Our postal sorting halls still move filled tray carriers by hand between conveyor lines.
We will tender for driverless vehicles with two powered roller decks that can travel in any direction.

1. Supply 100 vehicles a year. This is a mid-priced product: price weighs heavily, but so does upkeep.
2. Carry two carriers of 100 kg each, 200 kg in all. A carrier's flat base is 600 mm long in the direction of transfer and 520 mm wide, with an upright rim at least 20 mm high. Stacks need side support to 250 mm above the deck.
3. Load and unload each deck by itself, from either side, at 12 m/min or more. Our lines run at 620 mm above the floor, in pairs of lanes 680 mm apart.
4. Stay within 2000 mm long, 800 mm wide, 1050 mm high and 400 kg empty.
5. Drive lengthwise and sideways and turn on the spot. Laden, reach 30 m/min, climb 2 degrees and stop within 10 mm of a mark.
6. Follow our 30 mm magnetic floor tape and read our RFID floor tags.
7. Stop before touching a person, whichever way it travels. Stop on contact too, and have a stop button at each end.
8. Keep carriers aboard in an emergency stop or power failure, and withstand one that arrives at full deck speed. A dead vehicle must be pushable by hand; the tops of its sides must take 400 N.
9. Use 24 V, with no more than 600 W installed. Drive laden on the level for three hours between charges. Charge at 15 A, attended or unattended. Changing batteries must need no lift above 25 kg.
10. Carriers may arrive wet. Drips must not reach the batteries.
11. Our own workshops do the repairs, with hand tools. Wearing parts must be standard sizes that several suppliers can quote for.

# The design

**What the floor and the carriers ask**

1. I aim at 300 kg empty, so 500 kg laden. A 2 degree ramp takes 500 x 9.81 x sin 2° = 171 N, a gain of 0.3 m/s² takes 150 N, and rolling at 2.5% takes 123 N: 444 N in all. Starting sideways also has to scrub the castors round. I estimate 300 N for that, so 573 N, to be tested.

**Driving any way**

2. Two bogies stand on the centre line, 970 mm apart. Each has two driven wheels, whose difference in speed steers it.
   - Four mecanum wheels would also go any way. But they carry the whole 500 kg, and on an uneven floor a rigid frame unloads one of them and loses its direction.
   - One driven and one steering motor at each end is also four motors, but only two pull. Each would need 573 / 2 x 0.075 = 21 N m, against 11 N m here.
3. Each wheel has an 80 W, 3000 rpm motor (0.255 N m, and 0.7 N m for a few seconds), a 20:1 gearhead and a 2:1 gear pair. At 87% that gives 8.9 N m, or 473 N from four 150 mm wheels. That covers the 444 N lengthwise, and a sideways start draws briefly on the peak. Motors of 100 W here and 60 W on the decks would bring the installed power to 709 W. Speed is 3000 / 40 x π x 0.15 = 35 m/min. The gears are hardened 42CrMo4, module 2, with 24 and 48 teeth.
4. Four castors rated 250 kg carry most of the laden weight, and the bogies press down only for grip. Each hangs on a folded 6.35 mm steel arm under two springs of 6.2 N/mm, compressed 43 mm to 270 N each. With the bogie's own weight, about 250 N, the floor feels 830 N.
   - Two bogies at a friction of 0.6 grip with 996 N.
   - Lengthwise pull lifts the leading bogie by 118 / 211 = 0.56 of itself. The ramp then asks a friction of 222 / (830 - 124) = 0.31, or 0.40 with the arm at its lowest.
5. The arm lets the wheels move 10 mm up and down. The wheel frame also rocks 3.8 degrees each way in its yoke, so both wheels bear alike when the bogie stands across its arm. Arm and yoke turn on the same stock flanged bushes as the pins at the decks.
6. The swivel is a sealed crossed roller bearing, 55 x 120 x 15 mm, with stops at 100 degrees each way. Its hollow post passes the leads through an acetal bush, and a gear on the post turns an absolute encoder. The bearing's recess and the encoder's bore are milled in one set-up, which holds the gears' centres. Tape sensors sit on the bogies, so they turn with the direction of travel.

**Two decks that work alone**

7. Each deck has six rollers at 112 mm, so a 600 mm carrier that is aboard lies on all six. One motor for both decks would need clutches to hand over one carrier and hold the other, so each deck gets its own 40 W gearmotor. It gives 3.6 N m, or 119 N at the 60 mm rollers, and 14 m/min. Chains link the rollers. Their tubes measure 50 mm, so that stock PVC sleeves 5 mm thick fit them.
8. The motor's brake holds 12 N m, or 400 N at the rollers. A sideways emergency stop at 1.5 m/s² asks 100 x 1.5 = 150 N.
9. A pin rises at each open side, with a roller at its tip that meets the carrier's rim. A self-locking actuator works it, so it stays up without power.
   - A carrier normally creeps up to the pin at 3 m/min. At full speed, with an estimated stiffness of 1250 N/mm and 270 N of drive, the blow is 270 + √(270² + 1.25×10⁶ x 100 x 0.233²) = 2900 N.
   - The 18.95 mm pin then bends with 2900 x 97.4 / 668 = 423 MPa. It is 42CrMo4 bought quenched and tempered, yield 750 MPa.
10. Guide rollers leave 540 mm between them, and 550 mm at the ends. A 520 mm carrier that arrives 10 mm off just reaches the inner rollers. The guides stand 330 mm above the deck.

**Batteries under a wet deck**

11. Two 12 V, 60 Ah lead batteries sit low in the middle. Lithium would be lighter, but it costs more, and here the low weight helps against heeling. The tray runs 625 mm out on slides, and a prop is turned down once its front is out. Both 19 kg blocks then lift straight up.
12. The pan under the rollers drains to the sides. The battery box's lid hangs outside two welded curbs, so water runs past.

**Stopping, releasing and wiring**

13. Stop buttons and the pressure-sensitive bumpers act through a two-channel relay, which removes drive torque and opens two contactors. All brakes then close. A key switch, fed ahead of the contactors, releases the wheel brakes for pushing. Flat batteries can't open them, so a 24 V, 2 Ah pack goes with each vehicle and plugs in beside the key. A diode in the key's feed keeps its current for the brakes alone.
14. A scanner at each end looks 3 m ahead. Charging is by a socket on the hood, or by two contact plates on one side that stay dead until the controller connects them.
15. Bogie leads are clipped at the yoke and on the arm, with a loop between, so no plug takes twist. Slotted ducts carry most deck leads to the front cabinet.

**Making 100 a year**

- Chassis, deck frames and covers: laser-cut, folded steel, 1.5 to 4.8 mm. This volume doesn't repay press tools. Bends need one inside radius per thickness.
- Wheel shafts, sleeves and bearing housings: turned, with the housing's seats in one chucking.
- Bogie cheeks and guide bars: milled from aluminium plate.
- Drive gears: hobbed, hardened, and ground in the bore.
- Gear covers: printed in PETG, closed face down.
- Bought: motors, castors, wheels, 6204 and R8 bearings, flanged bushes, 05B-1 chain, roller sleeves, foam bumpers, slides, batteries, sensors and controls.

**Assembly and service**

1. Weld and coat the chassis.
2. Build the bogies on their arms, raise them in, hold them by their droop screws and push the cross shafts in from the side. Fit the castors.
3. Fit the electrics, battery tray and lid, then scanners and bumpers.
4. Bolt on each finished deck with four M10 screws over two dowels.
5. Fit covers, guides and cabinet, and slide the hoods in last.

The motor chain's tension is set from behind a side cover. A hood draws 200 mm outward on the slack of its leads.

**Check against the brief**

| Need | Verdict |
|---|---|
| Payload 200 kg | Castors met by calculation once aboard, 500 kg on 4 x 250 kg, and heeling while the decks load in turn, 111 of 214 N m; loading both at once fails by calculation at 300 kg and needs ballast (see Heeling) |
| Lanes and deck height | Met: 680 and 620 mm |
| Deck speed | 14 m/min by calculation against 12, if the rollers' 119 N suffice; **missed** over the last 170 mm before the pin, at 3 m/min. That stretch must be shortened, or the buyer asked whether the 12 m/min holds there |
| Side support | Met: 330 mm |
| Size | Met: 1980 x 686 x 950 mm over screw heads; 766 mm wide with the side edges |
| Mass | 300 kg estimated; to be weighed |
| Travel speed, ramp | **Missed** at 20 m/min until the bumpers are tested and safety-rated scanners fitted (see Bumper); 8 m/min sideways is a question to the buyer. The drive itself is enough by calculation with its 80 W motors: 35 m/min; 294 of 473 N for a steady climb, and 444 N while gaining speed, with the peak in reserve. Starting sideways on the ramp takes 573 + 171 = 744 N, above the rated pull but within the 996 N of grip and the motors' peak of 4 x 24 / 0.075 = 1280 N |
| Sideways, turning on the spot | Met by the swivels' range: both take 90 degrees of 100. Turning swings the ends sideways, so the side guards must cover that too |
| Stop within 10 mm | To be tested |
| Tape and tags | Sensors fitted; to be tested |
| Stop before people | Lengthwise to be tested; **sideways missed**, as no scanner looks to the sides |
| Contact stop | Fitted at the ends, to be tested from the 20 m/min that the controller allows; **missed** from 30 m/min and in the outer 66 mm at each corner (see Bumper); **missed** at the sides |
| Stop buttons | Met: one at each end |
| Carriers kept aboard | Brake and pin met by calculation; the pin's bracket and the frame are to be tested |
| Pushing by hand | To be tested. With flat batteries the pack beside the key opens the brakes, for 2 Ah / 1.2 A = 1.7 hours |
| 400 N at the guides | Ribs and guide frame met by calculation if one rib takes it all: pushed inward, the frame bends at the rib's upper screw with 400 x 142 / 356 = 160 MPa, against a yield of about 240, and the rib's welded foot with 34 MPa, where about 110 is left; the deck frame's flange is to be tested |
| Installed power | Met by calculation at 589 W: 400 W of motors, 48 W of pin actuators, a 60 W converter, 41 W of brakes, 24 W of contactors, 12 W of deck sensors and about 4 W for relays and board. The wheels' 473 N suffice for a steady climb at 171 + 123 = 294 N; the rollers' 119 N are to be tested |
| Three hours | To be tested. Estimate 3.5 h: half the charge, 720 Wh, at 123 N x 0.58 m/s / 0.65 = 110 W for the wheels and about 95 W for brakes, contactors and electronics |
| Charging | Met: 15 A, two ways |
| Battery lift | Met: 19 kg |
| Drips | To be tested |
| Standard wearing parts | Met for bearings, bushes, chain, wheels, roller sleeves and batteries; **missed** for the drive gears and charging plates, which are made to drawing. Stock gears and bought charging contacts must replace them; their fits and the gears' strength are to be worked out, and the model has neither. Whether several suppliers quote for the rollers' press-in sprockets is to be asked |
| Repairs with hand tools | Not shown: screws take hexagon keys, but bushes, roller bearings and sprockets are pressed in, and how a workshop draws and refits them is to be worked out |
| Price | Not costed |

Weak spots:

- **Heeling.** The bogies give no support against roll. At 300 kg the castors keep 2943 - 1660 = 1283 N, which resists with 214 N m at 167 mm. Two carriers on the entry rollers ask 222 N m. The vehicle could heel about 3 degrees until the bogies hang on their droop screws and its whole weight rights it. Loading both at once needs ballast: at 335 kg the reserve is 270 N m. The model has none, and its place and the drive's extra load are to be worked out. Until then, the controller runs the decks in turn: one carrier asks 111 N m, though a double transfer takes longer.
- **Bumper.** It is a last resort behind the scanner. Stopping from full speed at 1.5 m/s² takes 115 mm, so the controller holds the speed to 20 m/min: a stop then takes 37 mm, and 33 mm more if relay and brakes need 0.1 s. A 40 mm edge would be 30 mm short of that. The bumper is therefore foam, 130 mm deep and 76 mm high; that it gives these 70 mm is to be tested. From 30 m/min a stop takes 83 + 50 = 133 mm, more than the foam has, so that speed needs safety-rated scanners, which slow the vehicle to 20 m/min before it can reach a person. The model doesn't have them: how they fit into the nose, with 74 mm between shelf and hood, is to be worked out. The foam is also only 553 mm wide, so a leg in the outer 66 mm on either side passes it and meets a corner cover. It must become as wide as the vehicle; the model doesn't have that, and how its ends are held is to be worked out.
- **Sideways travel.** Each side must get a scanner and a 40 mm safety edge (686 + 80 = 766 mm wide). The model has neither: their places, clear of the battery hatch, the charging plates and the docking windows, and their leads are to be worked out. The controller holds sideways speed to 8 m/min, which stops in 19 mm with the same delay; whether that is fast enough is a question to the buyer. Until the side guards are fitted it needs a guarded route, and no vehicle may leave us without them, the deep bumpers at full width and the decks' taking turns.

design.py (build123d, millimetres) builds the pieces and their assembly, and ends with product, the parts list, where each made piece names the folder of its shop programs. Its other words: bodies: what moves as one, the first standing still; joins: how the copies of a body hold; joints: a tree, each at 0 in the pose drawn; flexible: thin and springy; stops: copies that meet at the end of a range; couples: gears, screws, belts and cables; rolls: how it runs on the floor; springs: their two ends; cables: drawn only; order: each copy with the way it comes from, and how far; show: about six seconds of the product at work; along: threaded on before the wire is fixed; carries: the load of its use; yearly: how many are made in a year; spec: the ratings, loads, sizes and flows of such a product; drives: what moves each axis; tools: tool points with their payload. Part 1 of 5:

FILE: design.py
"""Omnidirectional roller conveyor AGV: two swivelling differential bogies under two crosswise roller bays.

x runs across the vehicle, y along it with the front at -y, z up. Pieces of a nose, an arm or an end are drawn for the +y end;
pieces of a bay or a bogie are drawn about its upright middle axis; all heights are above the floor.
"""

import math

from build123d import *


# Stock
SKIN, LIGHT, STIFF, BOX, FRAME, SIDE, HEAVY, PLATE, THICK = 1.52, 1.9, 2.28, 2.66, 3.04, 4.76, 6.35, 9.53, 12.7
BEND_RADIUS = {1.21: 1.3, SKIN: 1.6, LIGHT: 2.5, STIFF: 2.5, BOX: 3.2, FRAME: 3.2, 3.42: 5, SIDE: 5, HEAVY: 8}
PITCH = {3: 0.5, 4: 0.7, 5: 0.8, 6: 1, 8: 1.25, 10: 1.5}
CLEAR = {3: 3.4, 4: 4.5, 5: 5.5, 6: 6.6, 8: 9, 10: 11}
DOWEL_HOLE, STUD_HOLE, CLINCH_HOLE = 7.98, 4.98, {3: 4.2, 4: 5.4, 6: 8.7}  # for a dowel ISO 2338 8 m6, a self-clinching stud M5, and self-clinching nuts
SHAFT_CHAMFER, SHAFT_END_TAP = 0.5, 8  # at both ends of ground shafting
WELD_NUTS = {8: (14, 6.5, 10.5, 0.9), 10: (17, 8, 12.5, 1.15)}  # DIN 929: across flats, height, the hole for its collar, the collar's height

# Envelope
HALF_LENGTH, HALF_WIDTH, HEIGHT = 990, 340, 950

# Chassis
CHASSIS_X, CHASSIS_BOTTOM, CHASSIS_TOP = 277, 35, 298
INNER_X = CHASSIS_X - SIDE
LEDGE_X, STEP_Y, WALL_TOP = 213, 544, 286  # the top ledge carries the conveyors
SIDE_END = [(806, CHASSIS_BOTTOM, 3), (806, 60, 4), (836, 76, 6), (836, 114, 8), (792, 120, 6), (790, 165, 6), (823, 178, 5), (823, 247, 10), (STEP_Y, 262, 5), (STEP_Y, WALL_TOP)]
PIVOT_Y, PIVOT_Z, PIVOT_BOLT_SPAN, PIVOT_BOLT_Z = 274, 118, 100, 103
SIDE_HOLES = [(36, 200, 144), (34, PIVOT_Y, PIVOT_Z), (34, 452, PIVOT_Z)]  # diameter, y, z; the cross shaft goes in through the second
SIDE_SLOTS, SLOT_HOLES, REAR_SIDE_HOLE = [(-409, 253), (-366, 253), (409, 253), (452, 253)], [(-372, 241), (445, 241)], (549, PIVOT_Z)
HATCH_Y, HATCH_BOTTOM, HATCH_TOP, HATCH_HOLE = 160, 50, 278, (-149, 158)
FINGER_NOTCH = (30, 15)  # in the hatch's upper edge, under the overhang
HATCH_SCREWS = [(y, z) for y in (-150, 150) for z in (58, 270)]
BOX_Y, BOX_FLOOR, BOX_PORTS = 180, 66, [(-228, 245), (228, 245)]
BOX_SILL = (-266, 24)  # its place under the floor's open edge, and its height
CURB_Y, CURB_TOP, CURB_PORT = 200, 340, (-40, 316)
LID_T, LID_Z, LID_X, LID_LIP, LID_SCREWS = 1.21, 344, 216, 332, [(-160, 277), (160, 277)]  # the box breathes through the gap between lid and curbs
BRIDGE_Y, BRIDGE_WIDTH, BRIDGE_Z = 500, 90, 250
CASTOR_X, CASTOR_Y, CASTOR_HEIGHT, CASTOR_D, CASTOR_TRAIL = 197, 697, 104, 75, 30  # a castor sweeps 71 about its pin, 4 clear of the side plate
CASTOR_WIDTH, CASTOR_TRACK = 20, 30.4  # of its two wheels
CASTOR_HOLES = [(x, y) for x in (-40, 40) for y in (-30, 30)]  # castor plate 100 x 85, holes 80 x 60
BAY_BOLTS, BAY_DOWELS = [(s * 236, s * y) for s in (-1, 1) for y in (-55, 135)], [(-236, 0), (236, 0)]  # a key reaches each bolt past the roller motor
CHARGE_Z, CHARGE_BLOCK, CHARGE_PLATES, CHARGE_SCREWS, CHARGE_HOLE = 130, 12, (-108, 108), [(-45, 130), (45, 130)], 20

# Batteries and controls
BATTERY, BATTERY_POLES, POLE = (260, 168, 180), [(-95, 50), (95, 50)], (18, 8)  # a block may be 2 larger or smaller each way
PAD, PAD_GAP = (50, 16, 10), 7  # foam pads, squeezed to the gap, take that up
POLE_FUSE, FUSE_BORE, FUSE_WASHER, POLE_COVER = 7, 10, 1.5, (28, 22)  # a shoulder washer keeps the screw from bridging the fuse
TRAY_SHIFT = 5  # away from the hatch, which leaves room for the handle and the prop
BATTERY_X = [TRAY_SHIFT + s * (BATTERY[0] + PAD_GAP) / 2 for s in (-1, 1)]
STRAP_Y, STRAP_SCREWS = BATTERY[1] / 2 + 2, [(-14, 67), (14, 67)]
FLOOR_Z, READER_Y, GLAND_HOLE = BOX_FLOOR + BOX, -142, 50.4
TRAY_ENDS = [x + s * (BATTERY[0] / 2 + STIFF) for x, s in zip(BATTERY_X, (-1, 1))]
TRAY_Y, TRAY_Z, TRAY_HEIGHT, TRAY_LIP, HANDLE_Z, HANDLE_STUDS = STRAP_Y + FRAME + STIFF, FLOOR_Z + 3, 80, 20, 60, (-70, 70)
SLIDE, SLIDE_X, SLIDE_Z, TRAY_TRAVEL = (500, 26, 53), -16, 105, 625  # drawn right out, the inner block stands 14 clear of the bay's screw heads
SLIDE_SCREWS = [(x, 0) for x in (-225, -75, 75, 225)]
KEEPER_Y, KEEPER_FOOT, KEEPER_SCREWS = TRAY_Y + SLIDE[1], 94, [(x, 103.5) for x in (-225, -90, 90, 225)]
PROP, PROP_AT = (90, 24), (-45, 22)  # from its pivot to its foot, and its width; the pivot on the tray's front
UNITS = {  # width, height, depth of each case
    "Servo driver": (140, 90, 40), "Motion controller": (140, 100, 42), "Radio": (90, 40, 28), "Contactor": (60, 70, 48), "Fuse box": (150, 70, 36), "Battery socket": (60, 30, 20),
    "Safety relay": (70, 46, 58), "Converter": (90, 40, 30), "Marker reader": (80, 80, 26), "Junction box": (150, 40, 26), "Roller driver": (100, 64, 34)}
WALL_UNITS = {  # unit, wall of the battery box, x, z; the battery plug and the fuses lie just inside the hatch
    "battery": ("Battery socket", -1, -210, 132), "controller": ("Motion controller", -1, -76, 125), "converter": ("Converter", -1, -210, 174), "front driver": ("Servo driver", -1, 92, 125),
    "charger": ("Contactor", -1, 218, 115), "radio": ("Radio", -1, 15, 245),
    "fuses": ("Fuse box", 1, -172, 130), "first contactor": ("Contactor", 1, -40, 115), "second contactor": ("Contactor", 1, 46, 115), "rear driver": ("Servo driver", 1, 176, 125),
    "safety": ("Safety relay", 1, 105, 240)}
BOX_SOCKETS = [(x, y) for y in (-9, 9) for x in range(-55, 56, 22)]  # of a junction box

# Nose
NOSE_Y, SHELF_Z = 790, 118
NOSE_BOX_Y = 705  # the junction box on the castor beam
BUMPER_DEPTH, BUMPER_Z, BUMPER_HEIGHT, BUMPER_ANGLE, BUMPER_SCREWS = 130, 76, 76, 17.3, (-13, 0, 13)
CARRIER_R, CARRIER_ANGLE, CARRIER_Z, LUG_ANGLE, LUG_SCREWS = 800, 19.8, (36, 114), 18.2, (52, 82)
BACKING_ANGLE = 6.5  # two more lugs back the carrier against a knock
CARRIER_CENTRE = HALF_LENGTH - BUMPER_DEPTH - CARRIER_R
EDGE_LEAD_AT = (-60, BUMPER_Z)
NOTCHES, NOTCH_Z = [(-218, -124), (-84, 84), (124, 218)], 196  # in the nose wall: the hood's switches and leads pass through them as it is drawn forward
WALL_TIE, BRIDGE_TIE = (104, 200), (210, 520)  # the screws of the cable ties, which keep a nose's leads off the bogie and its arm
TIE_STRAP, TIE_HEAD, TIE_EYE = (3.6, 1.2), (4.6, 8.8, 6.4), (4.4, 1.8)  # the strap's width and thickness, the head, the eye's hole and thickness
SHELF_HOLES = [(30, -158, 808), (22, -100, 810)]
SCANNER, SCANNER_Z, GUARD_Z, GUARD_DEPTH = (60, 58, 62), 124, (134, 162), 64
SCANNER_SCREWS, GUARD_SCREWS = [(-18, 160), (18, 160)], [(x, z) for x in (-48, 48) for z in (136, 164)]
SOUNDER, SOUNDER_X, SOUNDER_Z = (68, 8, 38), 184, 178
HOOD_X, HOOD_Z, HOOD_SLOPE, HOOD_APEX, HOOD_SWEEP, HOOD_LIP = 271.3, 254.5, 3, 315, 7, 46
HOOD_Y = BRIDGE_Y + BRIDGE_WIDTH / 2
HOOD_T, HOOD_SCREW_X, HOOD_SCREW_Z, HOOD_LUGS = LIGHT, (-180, 0, 180), 291, [(-232, SOUNDER_Z), (232, SOUNDER_Z)]
LAMP, LAMP_AT = (62, 26), (217, -22)
SCREEN, SCREEN_WINDOW, SCREEN_AT = (166, 124), (138, 96), (0, 134)
SCREEN_SCREWS = [(x, y) for x in (-76, 76) for y in (-55, 55)]
STOP_BUTTON_AT, BREAKER_AT, KEY_AT, BRAKE_SOCKET_AT, SOCKET_AT, BUTTONS_AT = (-150, 180), (-152, 88), (0, 218), (-50, 218), (0, 276), [(148, 94), (148, 180)]
BREAKER_SCREWS, SOCKET_SCREWS = [(x, y) for x in (-15, 15) for y in (-24, 24)], [(-29, 0), (29, 0)]

# Suspension
BOGIE_Y, ARM_X, ARM_Z, ARM_SPAN, ARM_SWING = 485, 251, 162, (378, 562), 2.65
ARM_WING, ARM_CORNER = 45, 30  # the web runs on along each ear to the pivot, as a flange against side loads
ARM_TOP, TOOLING_HOLES = ARM_Z + HEAVY, [(x, y) for x in (-180, 180) for y in (395, 545)]  # the arm is screwed to the mill's fixture by these
CROSS_SHAFT_D, CROSS_SHAFT_X, BUSH_D, BLOCK = 19.05, 271.5, 22.225, (19.05, 128, 50.8)  # the shafting is ground to class L, 0.02 under its size
BALL_SEAT, BALL_RINGS = (31.72, 17), (31.75, 14.27, 23.3, 16.66)  # spherical plain bearing GEZ19: outer and inner ring, each by diameter and width
BLOCK_BOTTOM, BLOCK_BORE = 92, 25
BLOCK_BOLTS = [(s * PIVOT_BOLT_SPAN / 2, PIVOT_BOLT_Z - PIVOT_Z) for s in (-1, 1)]
# 6.2 N/mm, 270 N each as fitted: with its own weight a bogie presses on the floor with 830 N, and the two grip with 1000 N at a friction of 0.6.
SPRING_X, SPRING_WIRE, SPRING_D, SPRING_COILS, SPRING_FREE = 135, 4, 40, 9, 125
SPRING_FITTED, SPRING_TRAVEL = BRIDGE_Z - ARM_TOP, 11
SPRING_POST, POST_TAPS = ([(28, SPRING_FITTED - SPRING_TRAVEL)], []), [(6, 14), (10, 20)]  # thread and depth, below and above
DROOP_SCREW = (12, 25, 16)  # ISO 7379: the shoulder's diameter and length, and the thread's length

# Bogie
WHEEL_D, WHEEL_WIDTH, WHEEL_X, AXLE_Z = 150, 40, 128, 75
CHEEK_X, CHEEK_TOP, CHEEK_BOTTOM, BOGIE_HALF, BOGIE_TOP, APRON_X = 90, 138, (32, 20), 112, 151, 126  # the cheek's underside at its ends, and under the gear
CHEEK_MID, APRON_Y, YOKE_Z = CHEEK_X + THICK / 2, BOGIE_HALF + PLATE, BOGIE_TOP - HEAVY
APRON_SCREWS, TAPE_Z = (48, 82, 116), 38
TAPE_SCREWS = [(-70, TAPE_Z), (70, TAPE_Z)]
EAR_Y, EAR_X, YOKE_X, PIN_SEAT = APRON_Y + 2, 60, 104, 22  # the yoke's ears leave 0.4 beside each bush's flange
CHEEK_CORNER = (CHEEK_X + THICK, CHEEK_TOP - AXLE_Z)  # it ends the rocking when it meets the yoke
ROCK = round(math.degrees(math.asin((YOKE_Z - AXLE_Z) / math.hypot(*CHEEK_CORNER)) - math.atan2(CHEEK_CORNER[1], CHEEK_CORNER[0])), 2)
MODULE, GEAR_TEETH, PINION_TEETH, GEAR_WIDTH, GEAR_X, BACKLASH = 2, 48, 24, 12, 111, 0.06  # backlash in modules
MOTOR_Y, GEAR_HUB = MODULE * (GEAR_TEETH + PINION_TEETH) / 2, (36, WHEEL_X - GEAR_X - GEAR_WIDTH)
GEAR_ROOM, GEAR_COVER_WALL, GEAR_COVER_HEIGHT = (104, 62), 2, 23.5  # diameters round the gear and the pinion
GEAR_COVER_SCREWS = [(-58, 0), (MOTOR_Y, -37), (MOTOR_Y, 37)]
MOTOR_SPIGOT, MOTOR_CIRCLE, HOUSING_CIRCLE, HOUSING_SPIGOT, SPACER_LENGTH = 40, 52, 61, 52, 18  # gearhead: spigot 40, 4 x M5 on 52, shaft 14
HOUSING_X, WHEEL_KEY, WHEEL_KEY_X, SHAFT_TAP, PINION_HUB, POST_SEAT, DISC_SPAN = 43, 45, 139, (6, 18), 11, 50, (3, 11)
KEYWAY_Z, KEYWAY, GEAR_KEYWAY, PINION_KEYWAY = WHEEL_KEY_X - HOUSING_X - 1, (6, 3.5), (6, 12.8), (5, 9.3)  # DIN 6885: width, and depth or reach from the axis
# Turned pieces: the outside and the bore, each as (diameter, length) from z = 0
HOUSING = ([(72, 47), (HOUSING_SPIGOT - 0.03, 2.9)], [(41, 4), (47, 45.9)])  # seats of two 6204
B6204, B6204_BALLS = (20, 47, 14), (28.6, 34, 5)
WHEEL_SHAFT = ([(25, 3), (20, 120.5)], [])
INNER_SPACER, OUTER_SPACER = ([(26, SPACER_LENGTH)], [(20.2, SPACER_LENGTH)]), ([(46.8, SPACER_LENGTH)], [(41, SPACER_LENGTH)])
WHEEL_GEAR = ([(MODULE * (GEAR_TEETH + 2), GEAR_WIDTH), GEAR_HUB], [(20.02, GEAR_WIDTH + GEAR_HUB[1])])
MOTOR_PINION = ([(30, PINION_HUB), (MODULE * (PINION_TEETH + 2), GEAR_WIDTH)], [(14.02, GEAR_WIDTH + PINION_HUB)])
DISC_TEETH, SENSOR_TEETH, SENSOR_BACKLASH, SWIVEL_RANGE, SWIVEL_STOP_R = 140, 22, 0.1, 100, 100  # module 1; the centres may close by 0.14
SENSOR_Y, SENSOR_CIRCLE = -(DISC_TEETH + SENSOR_TEETH) / 2, 35
RING_INNER_CIRCLE, RING_OUTER_CIRCLE, RING_BORE = 65, 105, 92  # crossed roller bearing 55 x 120 x 15
RING_SEAT, SENSOR_SEAT, RING_Z = 120.02, 25.02, ARM_TOP - 1  # the bearing's recess and the encoder's bore are milled in one set-up
POST_BORE, POST_LENGTH = 36, RING_Z - BOGIE_TOP + 8
SWIVEL_POST = ([(POST_SEAT - 0.04, DISC_SPAN[0]), (DISC_TEETH + 2, DISC_SPAN[1] - DISC_SPAN[0]), (76, RING_Z - BOGIE_TOP - 8), (54.97, 5)], [(POST_BORE, POST_LENGTH)])
SENSOR_PINION = ([(SENSOR_TEETH + 2, 7), (16, 6)], [(6.02, 13)])
ROCKER_PIN = ([(28, 2), (PIN_SEAT + 0.04, PLATE), (CROSS_SHAFT_D - 0.02, 13.5)], [])
SWIVEL_BUSH, BUSH_MOUTH = ([(POST_BORE + 0.1, POST_LENGTH), (50, 13)], [(26, POST_LENGTH + 13)]), 2
CLIP_D, CLIP_BAND, CLIP_LINER, CLIP_SCREW = 20, (12, 0.8), (14.4, 1.5), 15.5  # P-clip: its bore, width and thickness of band and liner, from its axis to its screw
CLIP_AXIS, CLIP_Z, LEAD_BRACKET = CLIP_D / 2 + CLIP_LINER[1] + CLIP_BAND[1], 18.5, (39, 48, 38)  # the bracket's reach from the leads, its width and its height
ARM_CLIP = (85, 420)  # the middle of the bracket on the arm

# Conveyor bay
BAY_Y, BULKHEAD_Y, BULKHEAD_TOP, FLANGE_Y = 340, 288, 612, 336
FRAME_X = HALF_WIDTH - SKIN
SILL_Z, SILL_X, SILL_NOTCH, ARCH_X, ARCH_Z = 535, 286, 23, 288, 436
ROLLER_D, ROLLER_Z, ROLLER_PITCH, ROLLER_COUNT = 60, 590, 112, 6
ROLLERS = [(k - (ROLLER_COUNT - 1) / 2) * ROLLER_PITCH for k in range(ROLLER_COUNT)]
TUBE_D, TUBE_WALL, LAGGING_BORE, AXLE_D = 50, 1.5, 50.1, 12.7
ROLLER_END, AXLE_END = BULKHEAD_Y - 3, BULKHEAD_Y - 0.25  # the axle drops in between the coated walls
R8, R8_SEAT, R8_BALLS = (12.7, 28.575, 7.94), 28.56, (22, 3)
HUB_PLUG, SPROCKET_SPIGOT = 20, (32, 12)  # the sprocket is pressed into the hub, in front of the bearing
DRIVE_HUB = ([(46.8, HUB_PLUG), (TUBE_D, 3)], [(24, HUB_PLUG + 3 - R8[2] - SPROCKET_SPIGOT[1]), (R8_SEAT, R8[2]), (SPROCKET_SPIGOT[0] - 0.06, SPROCKET_SPIGOT[1])])
IDLER_HUB = ([(46.8, 10), (TUBE_D, 3)], [(24, 13 - R8[2]), (R8_SEAT, R8[2])])
TUBE_SPAN, LAGGING_SPAN, HUB_FACE = (33 - ROLLER_END, ROLLER_END - 3), (33 - ROLLER_END, ROLLER_END), 30 - ROLLER_END
ROLLER_BEARINGS = (HUB_FACE + SPROCKET_SPIGOT[1], ROLLER_END)  # their outer faces
# Sleeve, roller and spacer are 1.1 shorter than the axle, so its screws never load the bearings.
SLEEVE_LENGTH, AXLE_SPACER = BULKHEAD_Y + ROLLER_BEARINGS[0] - 0.5, (17, 13, LIGHT)
AXLE_SLEEVE = ([(17, SLEEVE_LENGTH)], [(12.8, SLEEVE_LENGTH)])
CHAIN_PITCH, SPROCKET_TEETH, CHAIN_ROWS = 8, 14, (-277, -263)  # chain 05B-1
CHAIN_SLANT = 4 * 360 / SPROCKET_TEETH  # the motor's chain stands four teeth round from the others
SPROCKET_R = CHAIN_PITCH / 2 / math.sin(math.pi / SPROCKET_TEETH)
GEARMOTOR_AT = (ROLLERS[-1] + ROLLER_PITCH * math.cos(math.radians(CHAIN_SLANT)), ROLLER_Z - ROLLER_PITCH * math.sin(math.radians(CHAIN_SLANT)))
GEARMOTOR_Y, GEARMOTOR_LENGTH, GEARMOTOR_CIRCLE, BRACKET_SCREWS = -238, 165, 86, [(x, z) for x in (-61, 61) for z in (-24, 24)]
GUARD_T, GUARD_R, CHAIN_GUARD_SCREWS = 1.21, 25, [(x, ROLLER_Z) for x in (-2 * ROLLER_PITCH, 0, 2 * ROLLER_PITCH)]
GUARD_TOP, GUARD_X, GUARD_RAMP = ROLLER_Z + GUARD_R, ROLLERS[-1] + GUARD_R, 14.5  # 5 under the rollers' tops, 2.3 over the chains, and its ends within the rollers' outline
CHAIN_PAN_X, CHAIN_PAN_Z, CHAIN_PAN_SCREWS = (-300, 236), 526, [(x, 545) for x, _ in CHAIN_GUARD_SCREWS]
PAN_X, PAN_LIP, PAN_SCREWS = 302, 10, [(x, y) for x in (-294, 294) for y in range(-240, 241, 120)]
ENTRY_X, ENTRY_Z, ENTRY_SCREWS = (311, 337), (536, 608), [(324, 552), (324, 594)]
DUCT, DUCT_X, DUCT_SCREWS = (40, 360, 40), 268, [(14, -150), (14, 150)]
BAY_PORTS, BAY_BOX_AT = [(-240, 480), (240, 480)], (0, 480)
GUSSETS = (-256, -28, 28, 256)  # under the flange that carries a guide
LOAD_SENSOR_X, LOAD_SENSOR_Y, DOCK_X, DOCK_LINK_Z, DOCK_EYE_Z = 143, 306, 321, 458, 358
LOAD_SENSOR, LOAD_LEAD_AT = (26, 46, 21), (210, 314)

# Load stop
STOP_X, STOP_BAR, STOP_STROKE, STOP_SPAN, STOP_ROLLER_Z, STOP_FLAT, STOP_FLAT_Z = 321, 19.05, 60, (378, 636), 626, 0, 614
STOP_D = STOP_BAR - 0.1  # ground, to run in 3/4 inch bushes
STOP_RELIEF, STOP_RELIEF_R = 8, 8  # the tip is cut back to this from its axis, so that a load meets only the roller
STOP_WEB, STOP_BACK, STOP_FRONT, STOP_LOWER, STOP_TOP, STOP_SCREWS = -35, -23, 23, 400, 527, [(x, z) for x in (-15, 4) for z in (418, 508)]
STOP_BUSH_D, STOP_BUSH_SLEEVE, STOP_BUSH_FLANGE = BUSH_D, 11.1, (28.6, 1.6)  # flanged bush 3/4 x 7/8 x 1/2 inch
UPRIGHT_EDGE, SILL_FACE = -31, FRAME_X - FRAME - STOP_X  # from the pin; the bracket is set against the inside of the sill
ACTUATOR_AT, ACTUATOR_SCREWS = (-15, 52), (468, 506)

# Covers
COVER_BOTTOM, COVER_Y, MIDDLE_Y = 300, 282, 57
COVER_LOW_Z, COVER_HIGH_Z = 314, 516
SILL_SCREWS, BASE_SCREWS = [(y, COVER_HIGH_Z) for y in (-254, -82, 82, 254)], [(y, COVER_LOW_Z) for y in (-254, 0, 254)]
SILL_HOLES, WINDOW_HOLES, TAB_Y = [(y, 507) for y, _ in SILL_SCREWS], [(16, 394), (16, 458)], (302, 328)
MIDDLE_SCREWS = [(TAB_Y[0], z) for z in (COVER_LOW_Z, COVER_HIGH_Z, 592)]
CORNER_SCREWS = [(y, z) for y in TAB_Y for z in (COVER_LOW_Z, 541, 604)]
WINDOW = (294, 342, 340, 497)
END_Y, END_X, END_TOP, CORNER_CHAMFER, CORNER_TOP = 720, 283.5, 650, 30, 619
UNDERCUT_Y, UNDERCUT_Z = 582, (336, 490)
END_HIGH_SCREWS, END_LOW_SCREWS = [(-258, 639), (258, 639)], [(x, 318) for x in (-260, 0, 260)]
CORNER_END_SCREWS = [(295, z) for z in (COVER_LOW_Z, 545, 639)]
SPARE_PORT, LOOM_PORT = (258, 570), (243, 30)  # the second: x, and how far down the slope
LOOM_WAY, WRAP = [(-322, -778, 532), (-318, -768, 500), (-266, -745, 462), (-LOOM_PORT[0], -695, 462)], (23, 20.4, 30)  # the wrap's diameter, bore and bend; it is wound tight on the six leads

# Guides
GUIDE_Y, GUIDE_BOTTOM, FACE_T, FLARE_X, FLARE_ANGLE = 276, 667, 3.42, 292, 6
GUIDE_FRAME_Y = GUIDE_Y + FACE_T
GUIDE_BACK_Y = GUIDE_FRAME_Y + PLATE
REBATE_X, REBATE_DEPTH = 288, 5.5
RIBS, RIB_TOP, FACE_SCREW_Z = (-234, 0, 234), 868, (687, 808, 930)
FACE_SLOTS = [(x, z) for x in (-180, -60, 60, 180) for z in (703, 805, 907)] + [(x, z) for x in (-271, 271) for z in (703, 907)]
BACK_SCREWS = [(s * x, z) for s in (-1, 1) for x, z in ((323, 935), (123, 935), (323, 805), (323, 677), (275, 677), (123, 677))]
BAR_Z, BAR_Y, BAR_TAPER, BAR_HOLES = 652, 273, 10, [(s * x, 348) for s in (-1, 1) for x in (254, 294)]  # the ends taper from the face's flare on
BAR_TOP = BAR_Z + THICK
FOOT_TOP = BAR_TOP + PLATE
FOOT_X, FOOT_SCREWS = (-8, 26), [(17, 300), (17, 326)]
RISERS, RISER, RISER_Y, RISER_HOLES = (-283, 0, 283), (50.8, 31.75), 312, (-12, 12)
RISER_SCREWS = [(x + dx, RISER_Y) for x in RISERS for dx in RISER_HOLES]
GUIDE_ROLLERS = [(s * x, y) for s in (-1, 1) for x, y in ((77, 285), (227, 285), (325, 290))]
ROLLER_SPACER = ([(18, 16)], [(8.2, 16)])

# Cabinet
CABINET_X, CABINET_Z, CABINET_Y, DOOR_Y, DOOR_GAP = 238, (535, 865), 846, 868, 2  # the door squeezes 3 mm of foam to the gap
CABINET_SCREWS = [(x, z) for x in (-200, 200) for z in (575, 630)]
HINGE_Z, HINGE_SCREW_Y, HINGE_SCREW_Z, LOCK_AT = (558, 836), 11, (-11, 11), (-210, 700)
LARGE_PLUGS, SMALL_PLUGS, FLANGE_SCREWS = [(803, 600), (755, 600)], [(803, 557), (757, 557)], [(y, z) for y in (-14.5, 14.5) for z in (-14.5, 14.5)]
PANEL_Y, BOARD, BOARD_AT, ROLLER_DRIVERS, RAIL_Z, RAIL_SCREWS = 740, (160, 100, 1.6), (75, 765), [(-105, 790), (-105, 680)], 600, (-130, 130)
TERMINAL_ROW_X, RELAY_X = -62, (12, 32)
BOARD_TERMINALS = {"supply": (-74, 0), "front": (-33, -44), "rear": (33, -44), "front rollers": (74, 14), "rear rollers": (74, -14)}
BOARD_HOLES = [(x, y) for x in (-75, 0, 75) for y in (-45, 45)]


# ---------------------------------------------------------------- features

WAYS = {"x": Vector(1, 0, 0), "y": Vector(0, 1, 0), "z": Vector(0, 0, 1)}
PLANES = {"x": Plane.YZ, "y": Plane.XZ, "z": Plane.XY}  # a sketch across x is drawn in (y, z), across y in (x, z), across z in (x, y)
HERE, TURNED = Location(), Rot(0, 0, 180)


def point(axis, level, uv):
    return PLANES[axis].from_local_coords(tuple(uv)) + WAYS[axis] * level


def facing(origin, way):
    """A frame whose z points along way; its x is the vehicle's x, or y if z lies along x."""
    way = Vector(way)
    return Plane(origin, (0, 1, 0) if abs(way.X) > 0.9 else (1, 0, 0), way).location


def polar(diameter, count, start=45, centre=(0, 0)):
    turns = [math.radians(start + 360 * k / count) for k in range(count)]
    return [(centre[0] + diameter / 2 * math.cos(a), centre[1] + diameter / 2 * math.sin(a)) for a in turns]


def shifted(points, du=0, dv=0):
    return [(u + du, v + dv) for u, v in points]


def mirrored(points):
    return [(-u, *rest) for u, *rest in reversed(points)]


def rect(u0, u1, v0, v1, radius=0):
    return [(u0, v0, radius), (u1, v0, radius), (u1, v1, radius), (u0, v1, radius)]


def centred(width, height, radius=0, at=(0, 0)):
    return rect(at[0] - width / 2, at[0] + width / 2, at[1] - height / 2, at[1] + height / 2, radius)


def outline(corners):
    """A sketch through corners (u, v), or (u, v, radius) where one is rounded."""
    with BuildSketch() as sketch:
        Polygon(*[c[:2] for c in corners], align=None)
        for radius in sorted({c[2] for c in corners if len(c) > 2 and c[2]}):
            wanted = [Vector(c[:2]) for c in corners if c[2:] == (radius,)]
            fillet([v for v in sketch.vertices() if any((Vector(v) - w).length < 1e-4 for w in wanted)], radius)
    return sketch.sketch


def plate(axis, start, end, shape, at=HERE, mode=Mode.ADD):
    """Extrudes an outline along an axis."""
    sketch = outline(shape) if isinstance(shape, list) else shape
    low, way = min(start, end), (at * Pos(WAYS[axis])).position - at.position
    extrude(at * Pos(WAYS[axis] * low) * PLANES[axis].location * sketch, abs(end - start), dir=way, mode=mode)


def window(axis, start, end, shape, at=HERE):
    plate(axis, start, end, shape, at, Mode.SUBTRACT)


def rounds(axis, start, end, diameter, points=((0, 0),), at=HERE, mode=Mode.ADD):
    with BuildSketch(mode=Mode.PRIVATE) as sketch:
        with Locations(*points):
            Circle(diameter / 2)
    plate(axis, start, end, sketch.sketch, at, mode)


def holes(axis, start, end, diameter, points=((0, 0),), at=HERE):
    rounds(axis, start, end, diameter, points, at, Mode.SUBTRACT)


def slots(axis, start, end, length, width, points, angle=0):
    with BuildSketch(mode=Mode.PRIVATE) as sketch:
        with Locations(*points):
            SlotOverall(length, width, rotation=angle)
    window(axis, start, end, sketch.sketch)


def blind_taps(axis, face, way, size, depth, points):
    """Threads to depth, in holes drilled three pitches deeper."""
    holes(axis, face, face + way * depth, size, points)
    holes(axis, face, face + way * (depth + 3 * PITCH[size]), round(size - PITCH[size] + 0.01, 1), points)


def countersunk(axis, face, far, size, points):
    """Clearance holes with the 90 degree seat of an ISO 10642 head."""
    holes(axis, face, far, CLEAR[size], points)
    with Locations(*[facing(point(axis, face, p), WAYS[axis] * (far - face) / abs(far - face)) for p in points]):
        Cone(1.12 * size, 0.5 * size, 0.62 * size, align=(Align.CENTER, Align.CENTER, Align.MIN), mode=Mode.SUBTRACT)


def folded(axis, start, end, path, thickness, at=HERE):
    """Bent sheet: its section lies to the left of path, with one radius inside every bend."""
    radius, corners = BEND_RADIUS[thickness], [Vector(p) for p in path]
    lefts = [(b - a).normalized().rotate(Axis.Z, 90) for a, b in zip(corners, corners[1:])]
    near, far = [], []
    for corner, before, after in zip(corners, lefts[:1] + lefts, lefts + lefts[-1:]):
        turn = before.cross(after).Z
        inner = corner + (before + after) * thickness / (1 + before.dot(after))
        radii = (0, 0) if abs(turn) < 1e-6 else (radius + thickness, radius) if turn > 0 else (radius, radius + thickness)
        near.append((corner.X, corner.Y, radii[0]))
        far.append((inner.X, inner.Y, radii[1]))
    plate(axis, start, end, near + far[::-1], at)


def setback(thickness):
    """From the outside corner of a square bend to where the flat begins."""
    return thickness + BEND_RADIUS[thickness]


def stepped(steps, edge, inside=False):
    """Half the outline (r, z) of diameters in a row, with every outside corner chamfered."""
    line, z, sign = [], 0, -1 if inside else 1
    for k, (diameter, length) in enumerate(steps):
        r = diameter / 2
        proud = [not 0 <= j < len(steps) or sign * (diameter - steps[j][0]) > 2 * edge for j in (k - 1, k + 1)]
        line += [(r - sign * edge, z), (r, z + edge)] if proud[0] else [(r, z)]
        z += length
        line += [(r, z - edge), (r - sign * edge, z)] if proud[1] else [(r, z)]
    return line


def turned(sizes, edge=0.5):
    """Revolves an outside and a bore about z."""
    outside, bore = stepped(sizes[0], edge), stepped(sizes[1], edge, inside=True)
    revolve(Plane.XZ * outline(outside + (bore[::-1] or [(0, outside[-1][1]), (0, 0)])), Axis.Z)


def toothed(module, count, start, end, bore, backlash=BACKLASH):
    """Adds a rim of 20 degree involute teeth, with one tooth on +x."""
    pitch, angle = module * count / 2, math.radians(20)
    base, root, tip = pitch * math.cos(angle), pitch - 1.25 * module, pitch + module
    low, edges = max(base, root), []

    def flank(r, side, k):
        a = math.acos(base / max(r, base))
        turn = 2 * math.pi * k / count + side * ((math.pi - backlash) / 2 / count + math.tan(angle) - angle - math.tan(a) + a)
        return (r * math.cos(turn), r * math.sin(turn), 0)

    for k in range(count):
        edges += [Edge.make_three_point_arc(*[flank(r, side, k) for r in (low, (low + tip) / 2, tip)]) for side in (-1, 1)]
        floor = [flank(low, 1, k), flank(root, 1, k), flank(root, -1, k + 1), flank(low, -1, k + 1)] if low > root else [flank(root, 1, k), flank(root, -1, k + 1)]
        edges += [Edge.make_line(a, b) for a, b in [(flank(tip, -1, k), flank(tip, 1, k)), *zip(floor, floor[1:])]]
    plate("z", start, end, Face(Wire(edges), [Wire.make_circle(bore / 2)]))


def keyway(width, reach):
    window("z", 0, 50, rect(0, reach, -width / 2, width / 2))


def tapped_rod(diameter, half):
    """Shafting along z, with a lead-in and a thread at each end."""
    rounds("z", -half, half, diameter)
    chamfer(edges().filter_by(GeomType.CIRCLE), SHAFT_CHAMFER)
    for s in (-1, 1):
        blind_taps("z", s * half, -s, SHAFT_END_TAP, 2 * SHAFT_END_TAP, [(0, 0)])


def hub_of(blank, diameter):
    """A gear's blank, without the rim that takes the teeth."""
    return [(min(d, diameter), length) for d, length in blank[0]], blank[1]


def ears(unit):
    """The two screw holes of a bought case."""
    return [(s * (UNITS[unit][0] / 2 + 6), 0) for s in (-1, 1)]


# ---------------------------------------------------------------- chassis

def side_plate(hatch):
    faces = (INNER_X, CHASSIS_X)
    with BuildPart() as part:
        plate("x", *faces, SIDE_END + mirrored(SIDE_END))
        folded("y", -STEP_Y, STEP_Y, [(CHASSIS_X, WALL_TOP - 10), (CHASSIS_X, CHASSIS_TOP), (LEDGE_X, CHASSIS_TOP)], SIDE)
        for diameter, y, z in SIDE_HOLES:
            holes("x", *faces, diameter, [(-y, z), (y, z)])
        countersunk("x", CHASSIS_X, INNER_X, 6, shifted(BLOCK_BOLTS, -PIVOT_Y, PIVOT_Z) + shifted(BLOCK_BOLTS, PIVOT_Y, PIVOT_Z))
        slots("x", *faces, 30, 6, SIDE_SLOTS)
        holes("x", *faces, 5.5, SLOT_HOLES)
        slots("x", *faces, 34, 22, [REAR_SIDE_HOLE], 90)
        ledge = (CHASSIS_TOP - SIDE, CHASSIS_TOP)
        holes("z", *ledge, WELD_NUTS[10][2], [(abs(x), y + s * BAY_Y) for x, y in BAY_BOLTS if (x < 0) == hatch for s in (-1, 1)])
        holes("z", *ledge, DOWEL_HOLE, [(BAY_DOWELS[1][0], s * BAY_Y) for s in (-1, 1)])
        if hatch:
            window("x", *faces, rect(-HATCH_Y, HATCH_Y, HATCH_BOTTOM, HATCH_TOP, 3))
            mirror(about=Plane.YZ, mode=Mode.REPLACE)
        else:
            holes("x", *faces, 5, CHARGE_SCREWS)
            holes("x", *faces, CHARGE_HOLE, [(y, CHARGE_Z) for y in CHARGE_PLATES])
    return part.part


def make_hatch_side_plate():
    return side_plate(hatch=True)


def make_charging_side_plate():
    return side_plate(hatch=False)


def keeper_screws():
    return [(SLIDE_X + x, s * y) for x, y in KEEPER_SCREWS for s in (-1, 1)]


def make_battery_box():
    with BuildPart() as part:
        folded("x", -INNER_X, INNER_X, [(-BOX_Y, WALL_TOP), (-BOX_Y, BOX_FLOOR), (BOX_Y, BOX_FLOOR), (BOX_Y, WALL_TOP)], BOX)
        holes("y", -BOX_Y, BOX_Y, GLAND_HOLE, BOX_PORTS)
        for unit, wall, x, z in WALL_UNITS.values():
            holes("y", 0, wall * BOX_Y, 4, shifted(ears(unit), x, z))
        holes("y", -BOX_Y, BOX_Y, 4, LID_SCREWS)
        holes("z", BOX_FLOOR, FLOOR_Z, CLEAR[6], keeper_screws())
        holes("z", BOX_FLOOR, FLOOR_Z, 4, shifted(ears("Marker reader"), 0, READER_Y))
        holes("z", BOX_FLOOR, FLOOR_Z, 12, [(0, READER_Y)])
    return part.part


def make_box_sill():
    """It carries the slides' front ends while the tray is out."""
    (x, height), half = BOX_SILL, BOX_Y - setback(BOX)
    with BuildPart() as part:
        plate("x", x, x + FRAME, rect(-half, half, BOX_FLOOR - height, BOX_FLOOR))
    return part.part


def curb(port):
    """Welded all along a ledge's edge, it leads what runs off the ledge past the battery box."""
    with BuildPart() as part:
        plate("x", 0, FRAME, [(-CURB_Y, CHASSIS_TOP - SIDE), (CURB_Y, CHASSIS_TOP - SIDE), (CURB_Y, CURB_TOP, 5), (-CURB_Y, CURB_TOP, 5)])
        if port:
            holes("x", 0, FRAME, 20, [CURB_PORT])
    return part.part


def make_port_curb():
    return curb(port=True)


def make_plain_curb():
    return curb(port=False)


def make_box_lid():
    """Its lips hang outside the curbs and its skirts outside the box's walls, so that it sheds all round."""
    hem, between = LID_SCREWS[0][1] - 8, LEDGE_X - FRAME - 1
    with BuildPart() as part:
        folded("x", -between, between, [(-BOX_Y, hem), (-BOX_Y, LID_Z), (BOX_Y, LID_Z), (BOX_Y, hem)], LID_T)
        folded("y", 3 - BOX_Y, BOX_Y - 3, [(-LID_X, LID_LIP), (-LID_X, LID_Z), (LID_X, LID_Z), (LID_X, LID_LIP)], LID_T)
        holes("y", -BOX_Y - LID_T, BOX_Y + LID_T, CLEAR[4], LID_SCREWS)
    return part.part


def make_bridge():
    near, far = BRIDGE_Y - BRIDGE_WIDTH / 2, BRIDGE_Y + BRIDGE_WIDTH / 2
    with BuildPart() as part:
        folded("x", -INNER_X, INNER_X, [(near, CHASSIS_TOP - 0.5), (near, BRIDGE_Z), (far, BRIDGE_Z), (far, CHASSIS_TOP - 0.5)], FRAME)
        for s in (-1, 1):
            window("y", near, far, rect(s * (LEDGE_X - 3), s * (CHASSIS_X + 5), WALL_TOP, CHASSIS_TOP + 5, 3))
        slots("z", BRIDGE_Z, BRIDGE_Z + FRAME, 30, DROOP_SCREW[0] + 1.5, [(s * SPRING_X, BRIDGE_Y) for s in (-1, 1)], 90)
        holes("y", BRIDGE_Y, far, 4, [(x, HOOD_SCREW_Z) for x in HOOD_SCREW_X])
        holes("z", BRIDGE_Z, BRIDGE_Z + FRAME, 4, [BRIDGE_TIE, *mirrored([BRIDGE_TIE])])
    return part.part


def make_castor_beam():
    with BuildPart() as part:
        folded("x", -INNER_X, INNER_X, [(-57, 32), (-57, 0), (57, 0), (57, 32)], SIDE)
        window("z", 0, 32, [(-125, -70), (125, -70), (125, -42, 5), (70, -16, 20), (-70, -16, 20), (-125, -42, 5)])  # the bogie swings past
        holes("z", 0, SIDE, WELD_NUTS[8][2], shifted(CASTOR_HOLES, -CASTOR_X) + shifted(CASTOR_HOLES, CASTOR_X))
        holes("z", 0, SIDE, 4, shifted(ears("Junction box"), 0, NOSE_BOX_Y - CASTOR_Y))
    return part.part


def make_nose_wall():
    faces = (NOSE_Y - FRAME, NOSE_Y)
    with BuildPart() as part:
        plate("y", *faces, rect(-INNER_X, INNER_X, CHASSIS_BOTTOM, HOOD_Z - 0.1 - (NOSE_Y - HOOD_Y) * math.tan(math.radians(HOOD_SLOPE))))
        window("y", *faces, centred(54, 44, 5, (0, SCANNER_SCREWS[0][1] + 8)))
        holes("y", *faces, 5, GUARD_SCREWS)
        holes("y", *faces, CLEAR[4], [(s * SOUNDER_X + x, SOUNDER_Z) for s in (-1, 1) for x in (-24, 24)])
        holes("y", *faces, 14, [(-SOUNDER_X, SOUNDER_Z), (SOUNDER_X, SOUNDER_Z), EDGE_LEAD_AT])  # cable ways
        holes("y", *faces, 4, HOOD_LUGS)
        holes("y", *faces, 4, [WALL_TIE, *mirrored([WALL_TIE])])
        for left, right in NOTCHES:
            window("y", *faces, rect(left, right, NOTCH_Z, CHASSIS_TOP, 5))
    return part.part


def make_shelf():
    end = CARRIER_CENTRE + math.sqrt(CARRIER_R ** 2 - INNER_X ** 2)
    with BuildPart() as part:
        with BuildSketch(Plane.XY.offset(SHELF_Z - FRAME)):
            with BuildLine():
                Polyline((-INNER_X, end), (-INNER_X, NOSE_Y), (INNER_X, NOSE_Y), (INNER_X, end))
                ThreePointArc((INNER_X, end), (0, CARRIER_CENTRE + CARRIER_R), (-INNER_X, end))
            make_face()
        extrude(amount=FRAME, dir=(0, 0, 1))
        for diameter, x, y in SHELF_HOLES:
            holes("z", SHELF_Z - FRAME, SHELF_Z, diameter, [(x, y)])
    return part.part


def make_bumper_lug():
    with BuildPart() as part:
        plate("y", -SIDE, 0, rect(-13, 13, CARRIER_Z[0] + 4, SHELF_Z - FRAME))
        holes("y", -SIDE, 0, 4, [(0, z) for z in LUG_SCREWS])
    return part.part


def make_bumper_carrier():
    with BuildPart() as part:  # about the centre of its curve
        revolve(Rot(0, 0, -CARRIER_ANGLE) * (Plane.YZ * outline(rect(CARRIER_R - FRAME, CARRIER_R, *CARRIER_Z))), Axis.Z, 2 * CARRIER_ANGLE)
        for s in (-1, 1):
            holes("y", CARRIER_R - 10, CARRIER_R + 1, CLEAR[4], [(0, z) for z in LUG_SCREWS], Rot(0, 0, s * LUG_ANGLE))
        for angle in BUMPER_SCREWS:
            holes("y", CARRIER_R - 10, CARRIER_R + 1, CLEAR[5], [(0, BUMPER_Z)], Rot(0, 0, angle))
        holes("y", CARRIER_R - 10, CARRIER_R + 1, 12, [(0, BUMPER_Z)], Rot(0, 0, 4.3))  # the safety edge's lead
    return part.part


def make_hatch_tab():
    with BuildPart() as part:
        plate("x", 0, FRAME, rect(-9, 22, -16, 7.5, 2))
        holes("x", 0, FRAME, 4)
    return part.part


def make_battery_hatch():
    with BuildPart() as part:
        plate("x", 0, SIDE, rect(0.8 - HATCH_Y, HATCH_Y - 0.8, HATCH_BOTTOM + 0.8, HATCH_TOP - 0.8, 2.5))
        countersunk("x", 0, SIDE, 4, HATCH_SCREWS)
        holes("x", 0, SIDE, 5.5, [HATCH_HOLE])
        window("x", 0, SIDE, centred(FINGER_NOTCH[0], 2 * FINGER_NOTCH[1], 6, (0, HATCH_TOP)))
    return part.part


def make_battery_tray():
    near, far = TRAY_ENDS
    with BuildPart() as part:
        folded("x", near + 6, far - 6, [(-TRAY_Y, TRAY_HEIGHT), (-TRAY_Y, 0), (TRAY_Y, 0), (TRAY_Y, TRAY_HEIGHT)], STIFF)
        folded("y", -BATTERY[1] / 2, BATTERY[1] / 2, [(near, TRAY_HEIGHT), (near, 0), (far, 0), (far, TRAY_LIP)], STIFF)
        holes("y", -TRAY_Y, TRAY_Y, CLEAR[5], shifted(SLIDE_SCREWS, SLIDE_X, SLIDE_Z - TRAY_Z) + [p for x in BATTERY_X for p in shifted(STRAP_SCREWS, x, STIFF)])
        holes("x", near, near + STIFF, STUD_HOLE, [(y, HANDLE_Z) for y in HANDLE_STUDS] + [PROP_AT])
    return part.part


def make_tray_keeper():
    """It holds a slide's fixed rail on the floor of the battery box."""
    outer, middle = KEEPER_Y + FRAME, SLIDE_Z - FLOOR_Z
    with BuildPart() as part:
        folded("x", -SLIDE[0] / 2, SLIDE[0] / 2, [(KEEPER_FOOT, 0), (outer, 0), (outer, middle + 14)], FRAME)
        holes("y", KEEPER_Y, outer, CLEAR[5], shifted(SLIDE_SCREWS, 0, middle))
        holes("z", 0, FRAME, CLINCH_HOLE[6], KEEPER_SCREWS)
    return part.part


def make_tray_prop():
    """Turned down once the tray's front is out, it keeps the drawn batteries from heeling the vehicle."""
    length, width = PROP
    with BuildPart() as part:
        plate("z", 0, FRAME, rect(-width / 2, length, -width / 2, width / 2, 8))
        holes("z", 0, FRAME, CLEAR[5])
    return part.part


def make_battery_strap():
    top = BATTERY[2] + PAD_GAP
    with BuildPart() as part:
        folded("x", -PAD[0] / 2, PAD[0] / 2, [(STRAP_Y - PAD[1] - 4, top), (STRAP_Y, top), (STRAP_Y, STRAP_SCREWS[0][1] - 10)], FRAME)
        holes("y", STRAP_Y, STRAP_Y + FRAME, 5, STRAP_SCREWS)
    return part.part


def make_charging_block():
    with BuildPart() as part:
        plate("x", 0, CHARGE_BLOCK, centred(316, 70, 8))
        holes("x", 0, CHARGE_BLOCK, CLEAR[5], shifted(CHARGE_SCREWS, 0, -CHARGE_Z))
        holes("x", 0, CHARGE_BLOCK, 14, [(y, 0) for y in CHARGE_PLATES])
        holes("x", 0, CHARGE_BLOCK, 4, [(y + s * 28, 0) for y in CHARGE_PLATES for s in (-1, 1)])
    return part.part

def make_charging_plate():
    with BuildPart() as part:  # its lead is brazed to its back
        plate("x", 0, FRAME, centred(80, 50, 5))
        countersunk("x", FRAME, 0, 4, [(-28, 0), (28, 0)])
    return part.part


def lip_frame(side):
    """On a hood: x runs along its right (1) or left (-1) lip from the apex, y points out of it."""
    return Pos(0, HOOD_APEX) * Rot(0, 0, -side * HOOD_SWEEP)


def hood(controls):
    slope, sweep, back = math.radians(HOOD_SLOPE), math.radians(HOOD_SWEEP), setback(HOOD_T)
    lip, rise = (HOOD_X + back * math.sin(sweep)) / math.cos(sweep), CHASSIS_TOP - HOOD_Z
    edge = [(lip_frame(1) * Pos(x, -back)).position for x in (lip, 1.2)]
    top = [(HOOD_X, 10)] + [(p.X, p.Y) for p in edge]
    with BuildPart() as part:  # the origin is under the back bend, y runs down the slope
        plate("z", 0, HOOD_T, top + mirrored(top))
        folded("x", -HOOD_X, HOOD_X, [(-rise * math.sin(slope), rise * math.cos(slope)), (0, 0), (20, 0)], HOOD_T)
        holes("y", -1, 3, CLEAR[4], [(x, HOOD_SCREW_Z - HOOD_Z) for x in HOOD_SCREW_X], Rot(HOOD_SLOPE, 0, 0))
        for side in (-1, 1):  # the seam between the two lips stays open, where the maker welds and dresses it
            folded("x", side * 1.2, side * lip, [(0, -HOOD_LIP), (0, HOOD_T), (-10, HOOD_T)], HOOD_T, lip_frame(side))
            holes("y", -HOOD_T, 0, 12.3, [(side * LAMP_AT[0], LAMP_AT[1])], lip_frame(side))
        holes("z", 0, HOOD_T, 22.3, [STOP_BUTTON_AT])
        if controls:
            window("z", 0, HOOD_T, centred(*SCREEN_WINDOW, 2, SCREEN_AT))
            window("z", 0, HOOD_T, centred(19, 37, 1, BREAKER_AT))
            holes("z", 0, HOOD_T, CLEAR[3], shifted(SCREEN_SCREWS, *SCREEN_AT) + shifted(BREAKER_SCREWS, *BREAKER_AT))
            holes("z", 0, HOOD_T, 19.2, BUTTONS_AT + [KEY_AT])
            holes("z", 0, HOOD_T, 20.3, [BRAKE_SOCKET_AT])
            holes("z", 0, HOOD_T, 30.3, [SOCKET_AT])
            holes("z", 0, HOOD_T, CLINCH_HOLE[3], shifted(SOCKET_SCREWS, *SOCKET_AT))
    return part.part


def make_control_hood():
    return hood(controls=True)


def make_rear_hood():
    return hood(controls=False)


def make_hood_lug():
    """It lies in front of the nose wall, so that the hood comes off forward."""
    z = HOOD_LUGS[0][1]
    top = HOOD_Z - (NOSE_Y + FRAME - HOOD_Y) * math.tan(math.radians(HOOD_SLOPE))
    with BuildPart() as part:
        plate("y", NOSE_Y, NOSE_Y + FRAME, [(-10, z - 7, 6), (10, z - 7, 6), (10, top), (-10, top)])
        holes("y", NOSE_Y, NOSE_Y + FRAME, CLEAR[4], [(0, z)])
    return part.part


def make_scanner_plate():
    with BuildPart() as part:
        plate("y", 0, FRAME, rect(-57, 57, SHELF_Z + 1, 196, 3))
        holes("y", 0, FRAME, CLEAR[5], GUARD_SCREWS)
        holes("y", 0, FRAME, CLEAR[4], SCANNER_SCREWS)
        holes("y", 0, FRAME, 14, [(0, 176)])
    return part.part


def make_scanner_guard():
    inner = SCANNER[0] / 2 + 2
    half = [(inner + 6, GUARD_DEPTH + 2, 5), (inner + 6, 0), (inner, 0), (inner, GUARD_DEPTH - 4, 4)]
    with BuildPart() as part:
        plate("z", 0, SIDE, half + mirrored(half))
    return part.part


# ---------------------------------------------------------------- suspension and bogie

def swivel_stops():
    """Where the two screw heads stand that the head on the yoke meets."""
    turn = math.radians(90 - SWIVEL_RANGE) - 2 * math.asin(13 / 2 / SWIVEL_STOP_R)
    return [(s * SWIVEL_STOP_R * math.cos(turn), BOGIE_Y + SWIVEL_STOP_R * math.sin(turn)) for s in (-1, 1)]


def lead_bracket_screws():
    """Two neighbours among the swivel's eight."""
    return polar(RING_INNER_CIRCLE, 8, -22.5)[:2]


def make_swing_arm():
    web, centre = (ARM_Z, ARM_TOP), (0, BOGIE_Y)
    ear = [(PIVOT_Y - 24, PIVOT_Z - 24, 22), (330, PIVOT_Z - 24, 30), (420, 112), (420, PIVOT_Z + 24), (PIVOT_Y - 24, PIVOT_Z + 24, 22)]
    with BuildPart() as part:
        folded("y", PIVOT_Y, ARM_SPAN[1], [(ARM_X, 112), (ARM_X, ARM_TOP), (-ARM_X, ARM_TOP), (-ARM_X, 112)], HEAVY)
        window("z", *web, rect(ARM_WING - ARM_X, ARM_X - ARM_WING, PIVOT_Y - ARM_CORNER, ARM_SPAN[0], ARM_CORNER))
        for s in (-1, 1):
            plate("x", s * ARM_X, s * (ARM_X - HEAVY), ear)
        holes("x", -ARM_X, ARM_X, BUSH_D, [(PIVOT_Y, PIVOT_Z)])
        holes("z", *web, RING_BORE, [centre])
        holes("z", RING_Z, ARM_TOP, RING_SEAT, [centre])
        holes("z", *web, 5, polar(RING_OUTER_CIRCLE, 8, 22.5, centre))
        holes("z", *web, SENSOR_SEAT, [(0, BOGIE_Y + SENSOR_Y)])
        countersunk("z", *web, 3, polar(SENSOR_CIRCLE, 3, -90, (0, BOGIE_Y + SENSOR_Y)))
        countersunk("z", *web, 6, [(s * SPRING_X, BRIDGE_Y) for s in (-1, 1)])
        holes("z", *web, 8.4, swivel_stops())
        holes("z", *web, CLEAR[6], TOOLING_HOLES)
        holes("z", *web, 5, [(s * x, y) for x, y in shifted(lead_bracket_screws(), *ARM_CLIP) for s in (-1, 1)])  # on both sides, so that the arm fits either end
    return part.part


def make_pivot_block():
    """Its bearing swivels, so the shaft finds its line however the welded side plates lean."""
    faces = (-BLOCK[0] / 2, BLOCK[0] / 2)
    with BuildPart() as part:  # about the shaft, +x toward the side plate
        plate("x", *faces, rect(-BLOCK[1] / 2, BLOCK[1] / 2, BLOCK_BOTTOM - PIVOT_Z, BLOCK_BOTTOM - PIVOT_Z + BLOCK[2]))
        holes("x", *faces, BLOCK_BORE)
        holes("x", faces[1] - BALL_SEAT[1], faces[1], BALL_SEAT[0])
        holes("x", *faces, 6, BLOCK_BOLTS)
    return part.part


def make_cross_shaft():
    with BuildPart() as part:
        tapped_rod(CROSS_SHAFT_D, CROSS_SHAFT_X)
    return part.part


def make_spring():
    with BuildPart() as part:
        rounds("z", 0, SPRING_FITTED, SPRING_D)
        holes("z", 0, SPRING_FITTED, SPRING_D - 2 * SPRING_WIRE)
    return part.part


def make_spring_post():
    with BuildPart() as part:
        turned(SPRING_POST)
        blind_taps("z", 0, 1, *POST_TAPS[0], [(0, 0)])
        blind_taps("z", SPRING_FITTED - SPRING_TRAVEL, -1, *POST_TAPS[1], [(0, 0)])
    return part.part


def make_bogie_yoke():
    """It turns with the swivel, and the wheels' frame rocks between its ears, so that both wheels bear alike whichever way the bogie points."""
    web, outer, root = (YOKE_Z, BOGIE_TOP), EAR_Y + HEAVY, BOGIE_TOP - 30
    wings, ear = [(EAR_X, -100), (YOKE_X, -60, 8), (YOKE_X, 60, 8), (EAR_X, 100)], [(EAR_X, root), (18, AXLE_Z - 21, 14)]
    with BuildPart() as part:
        folded("x", -EAR_X, EAR_X, [(outer, root), (outer, BOGIE_TOP), (-outer, BOGIE_TOP), (-outer, root)], HEAVY)
        plate("z", *web, wings + mirrored(wings))
        for s in (-1, 1):
            plate("y", s * EAR_Y, s * outer, ear + mirrored(ear))
        holes("y", -outer, outer, BUSH_D, [(0, AXLE_Z)])
        holes("z", *web, POST_SEAT + 0.2)
        holes("z", *web, CLEAR[5], polar(RING_INNER_CIRCLE, 8, 22.5))
        holes("z", *web, 8.4, [(0, SWIVEL_STOP_R)])
    return part.part


def make_rocker_pin():
    with BuildPart() as part:
        turned(ROCKER_PIN, 0.3)
    return part.part


def make_bogie_cheek():
    half = shifted([(30, CHEEK_BOTTOM[1]), (BOGIE_HALF, CHEEK_BOTTOM[0]), (BOGIE_HALF, CHEEK_TOP)], 0, -AXLE_Z)
    with BuildPart() as part:  # about the wheel's axis, the inner face at x = 0
        plate("x", 0, THICK, half + mirrored(half))
        holes("x", 0, THICK, 4, GEAR_COVER_SCREWS)
        holes("x", 0, THICK, 41)
        holes("x", 0, 3, HOUSING_SPIGOT)
        holes("x", 0, THICK, MOTOR_SPIGOT, [(MOTOR_Y, 0)])
        holes("x", 0, THICK, CLEAR[5], polar(HOUSING_CIRCLE, 4) + polar(MOTOR_CIRCLE, 4, centre=(MOTOR_Y, 0)))
        for s in (-1, 1):
            blind_taps("y", s * BOGIE_HALF, -s, 6, 12, [(THICK / 2, z - AXLE_Z) for z in APRON_SCREWS])
    return part.part


def make_bogie_apron():
    with BuildPart() as part:
        plate("y", 0, PLATE, rect(-APRON_X, APRON_X, 25, CHEEK_TOP - 10, 5))
        holes("y", 0, PLATE, CLEAR[6], [(s * CHEEK_MID, z) for s in (-1, 1) for z in APRON_SCREWS])
        holes("y", 0, PLATE, 4, TAPE_SCREWS)
        holes("y", 0, PLATE, 9, [(0, TAPE_Z)])  # the tape sensor holds its lead in the middle of this hole
        holes("y", 0, PLATE, PIN_SEAT, [(0, AXLE_Z)])
    return part.part


def make_bearing_housing():
    with BuildPart() as part:
        turned(HOUSING)
        blind_taps("z", HOUSING[0][0][1], -1, 5, 14, polar(HOUSING_CIRCLE, 4))
    return part.part


def make_wheel_shaft():
    with BuildPart() as part:
        turned(WHEEL_SHAFT)
        slots("x", WHEEL_SHAFT[0][1][0] / 2 - KEYWAY[1], 11, WHEEL_KEY + 0.2, KEYWAY[0], [(0, KEYWAY_Z)], 90)
        blind_taps("z", sum(length for _, length in WHEEL_SHAFT[0]), -1, *SHAFT_TAP, [(0, 0)])
    return part.part


def make_inner_spacer():
    with BuildPart() as part:
        turned(INNER_SPACER)
    return part.part


def make_outer_spacer():
    with BuildPart() as part:
        turned(OUTER_SPACER)
    return part.part


def make_wheel_gear():
    with BuildPart() as part:
        turned(hub_of(WHEEL_GEAR, 84))
        keyway(*GEAR_KEYWAY)
        toothed(MODULE, GEAR_TEETH, 0, GEAR_WIDTH, 80)
    return part.part


def make_motor_pinion():
    with BuildPart() as part:
        turned(hub_of(MOTOR_PINION, 40))
        keyway(*PINION_KEYWAY)
        holes("x", 0, 16, 4, [(0, 7)])
        toothed(MODULE, PINION_TEETH, PINION_HUB, PINION_HUB + GEAR_WIDTH, 36)
    return part.part
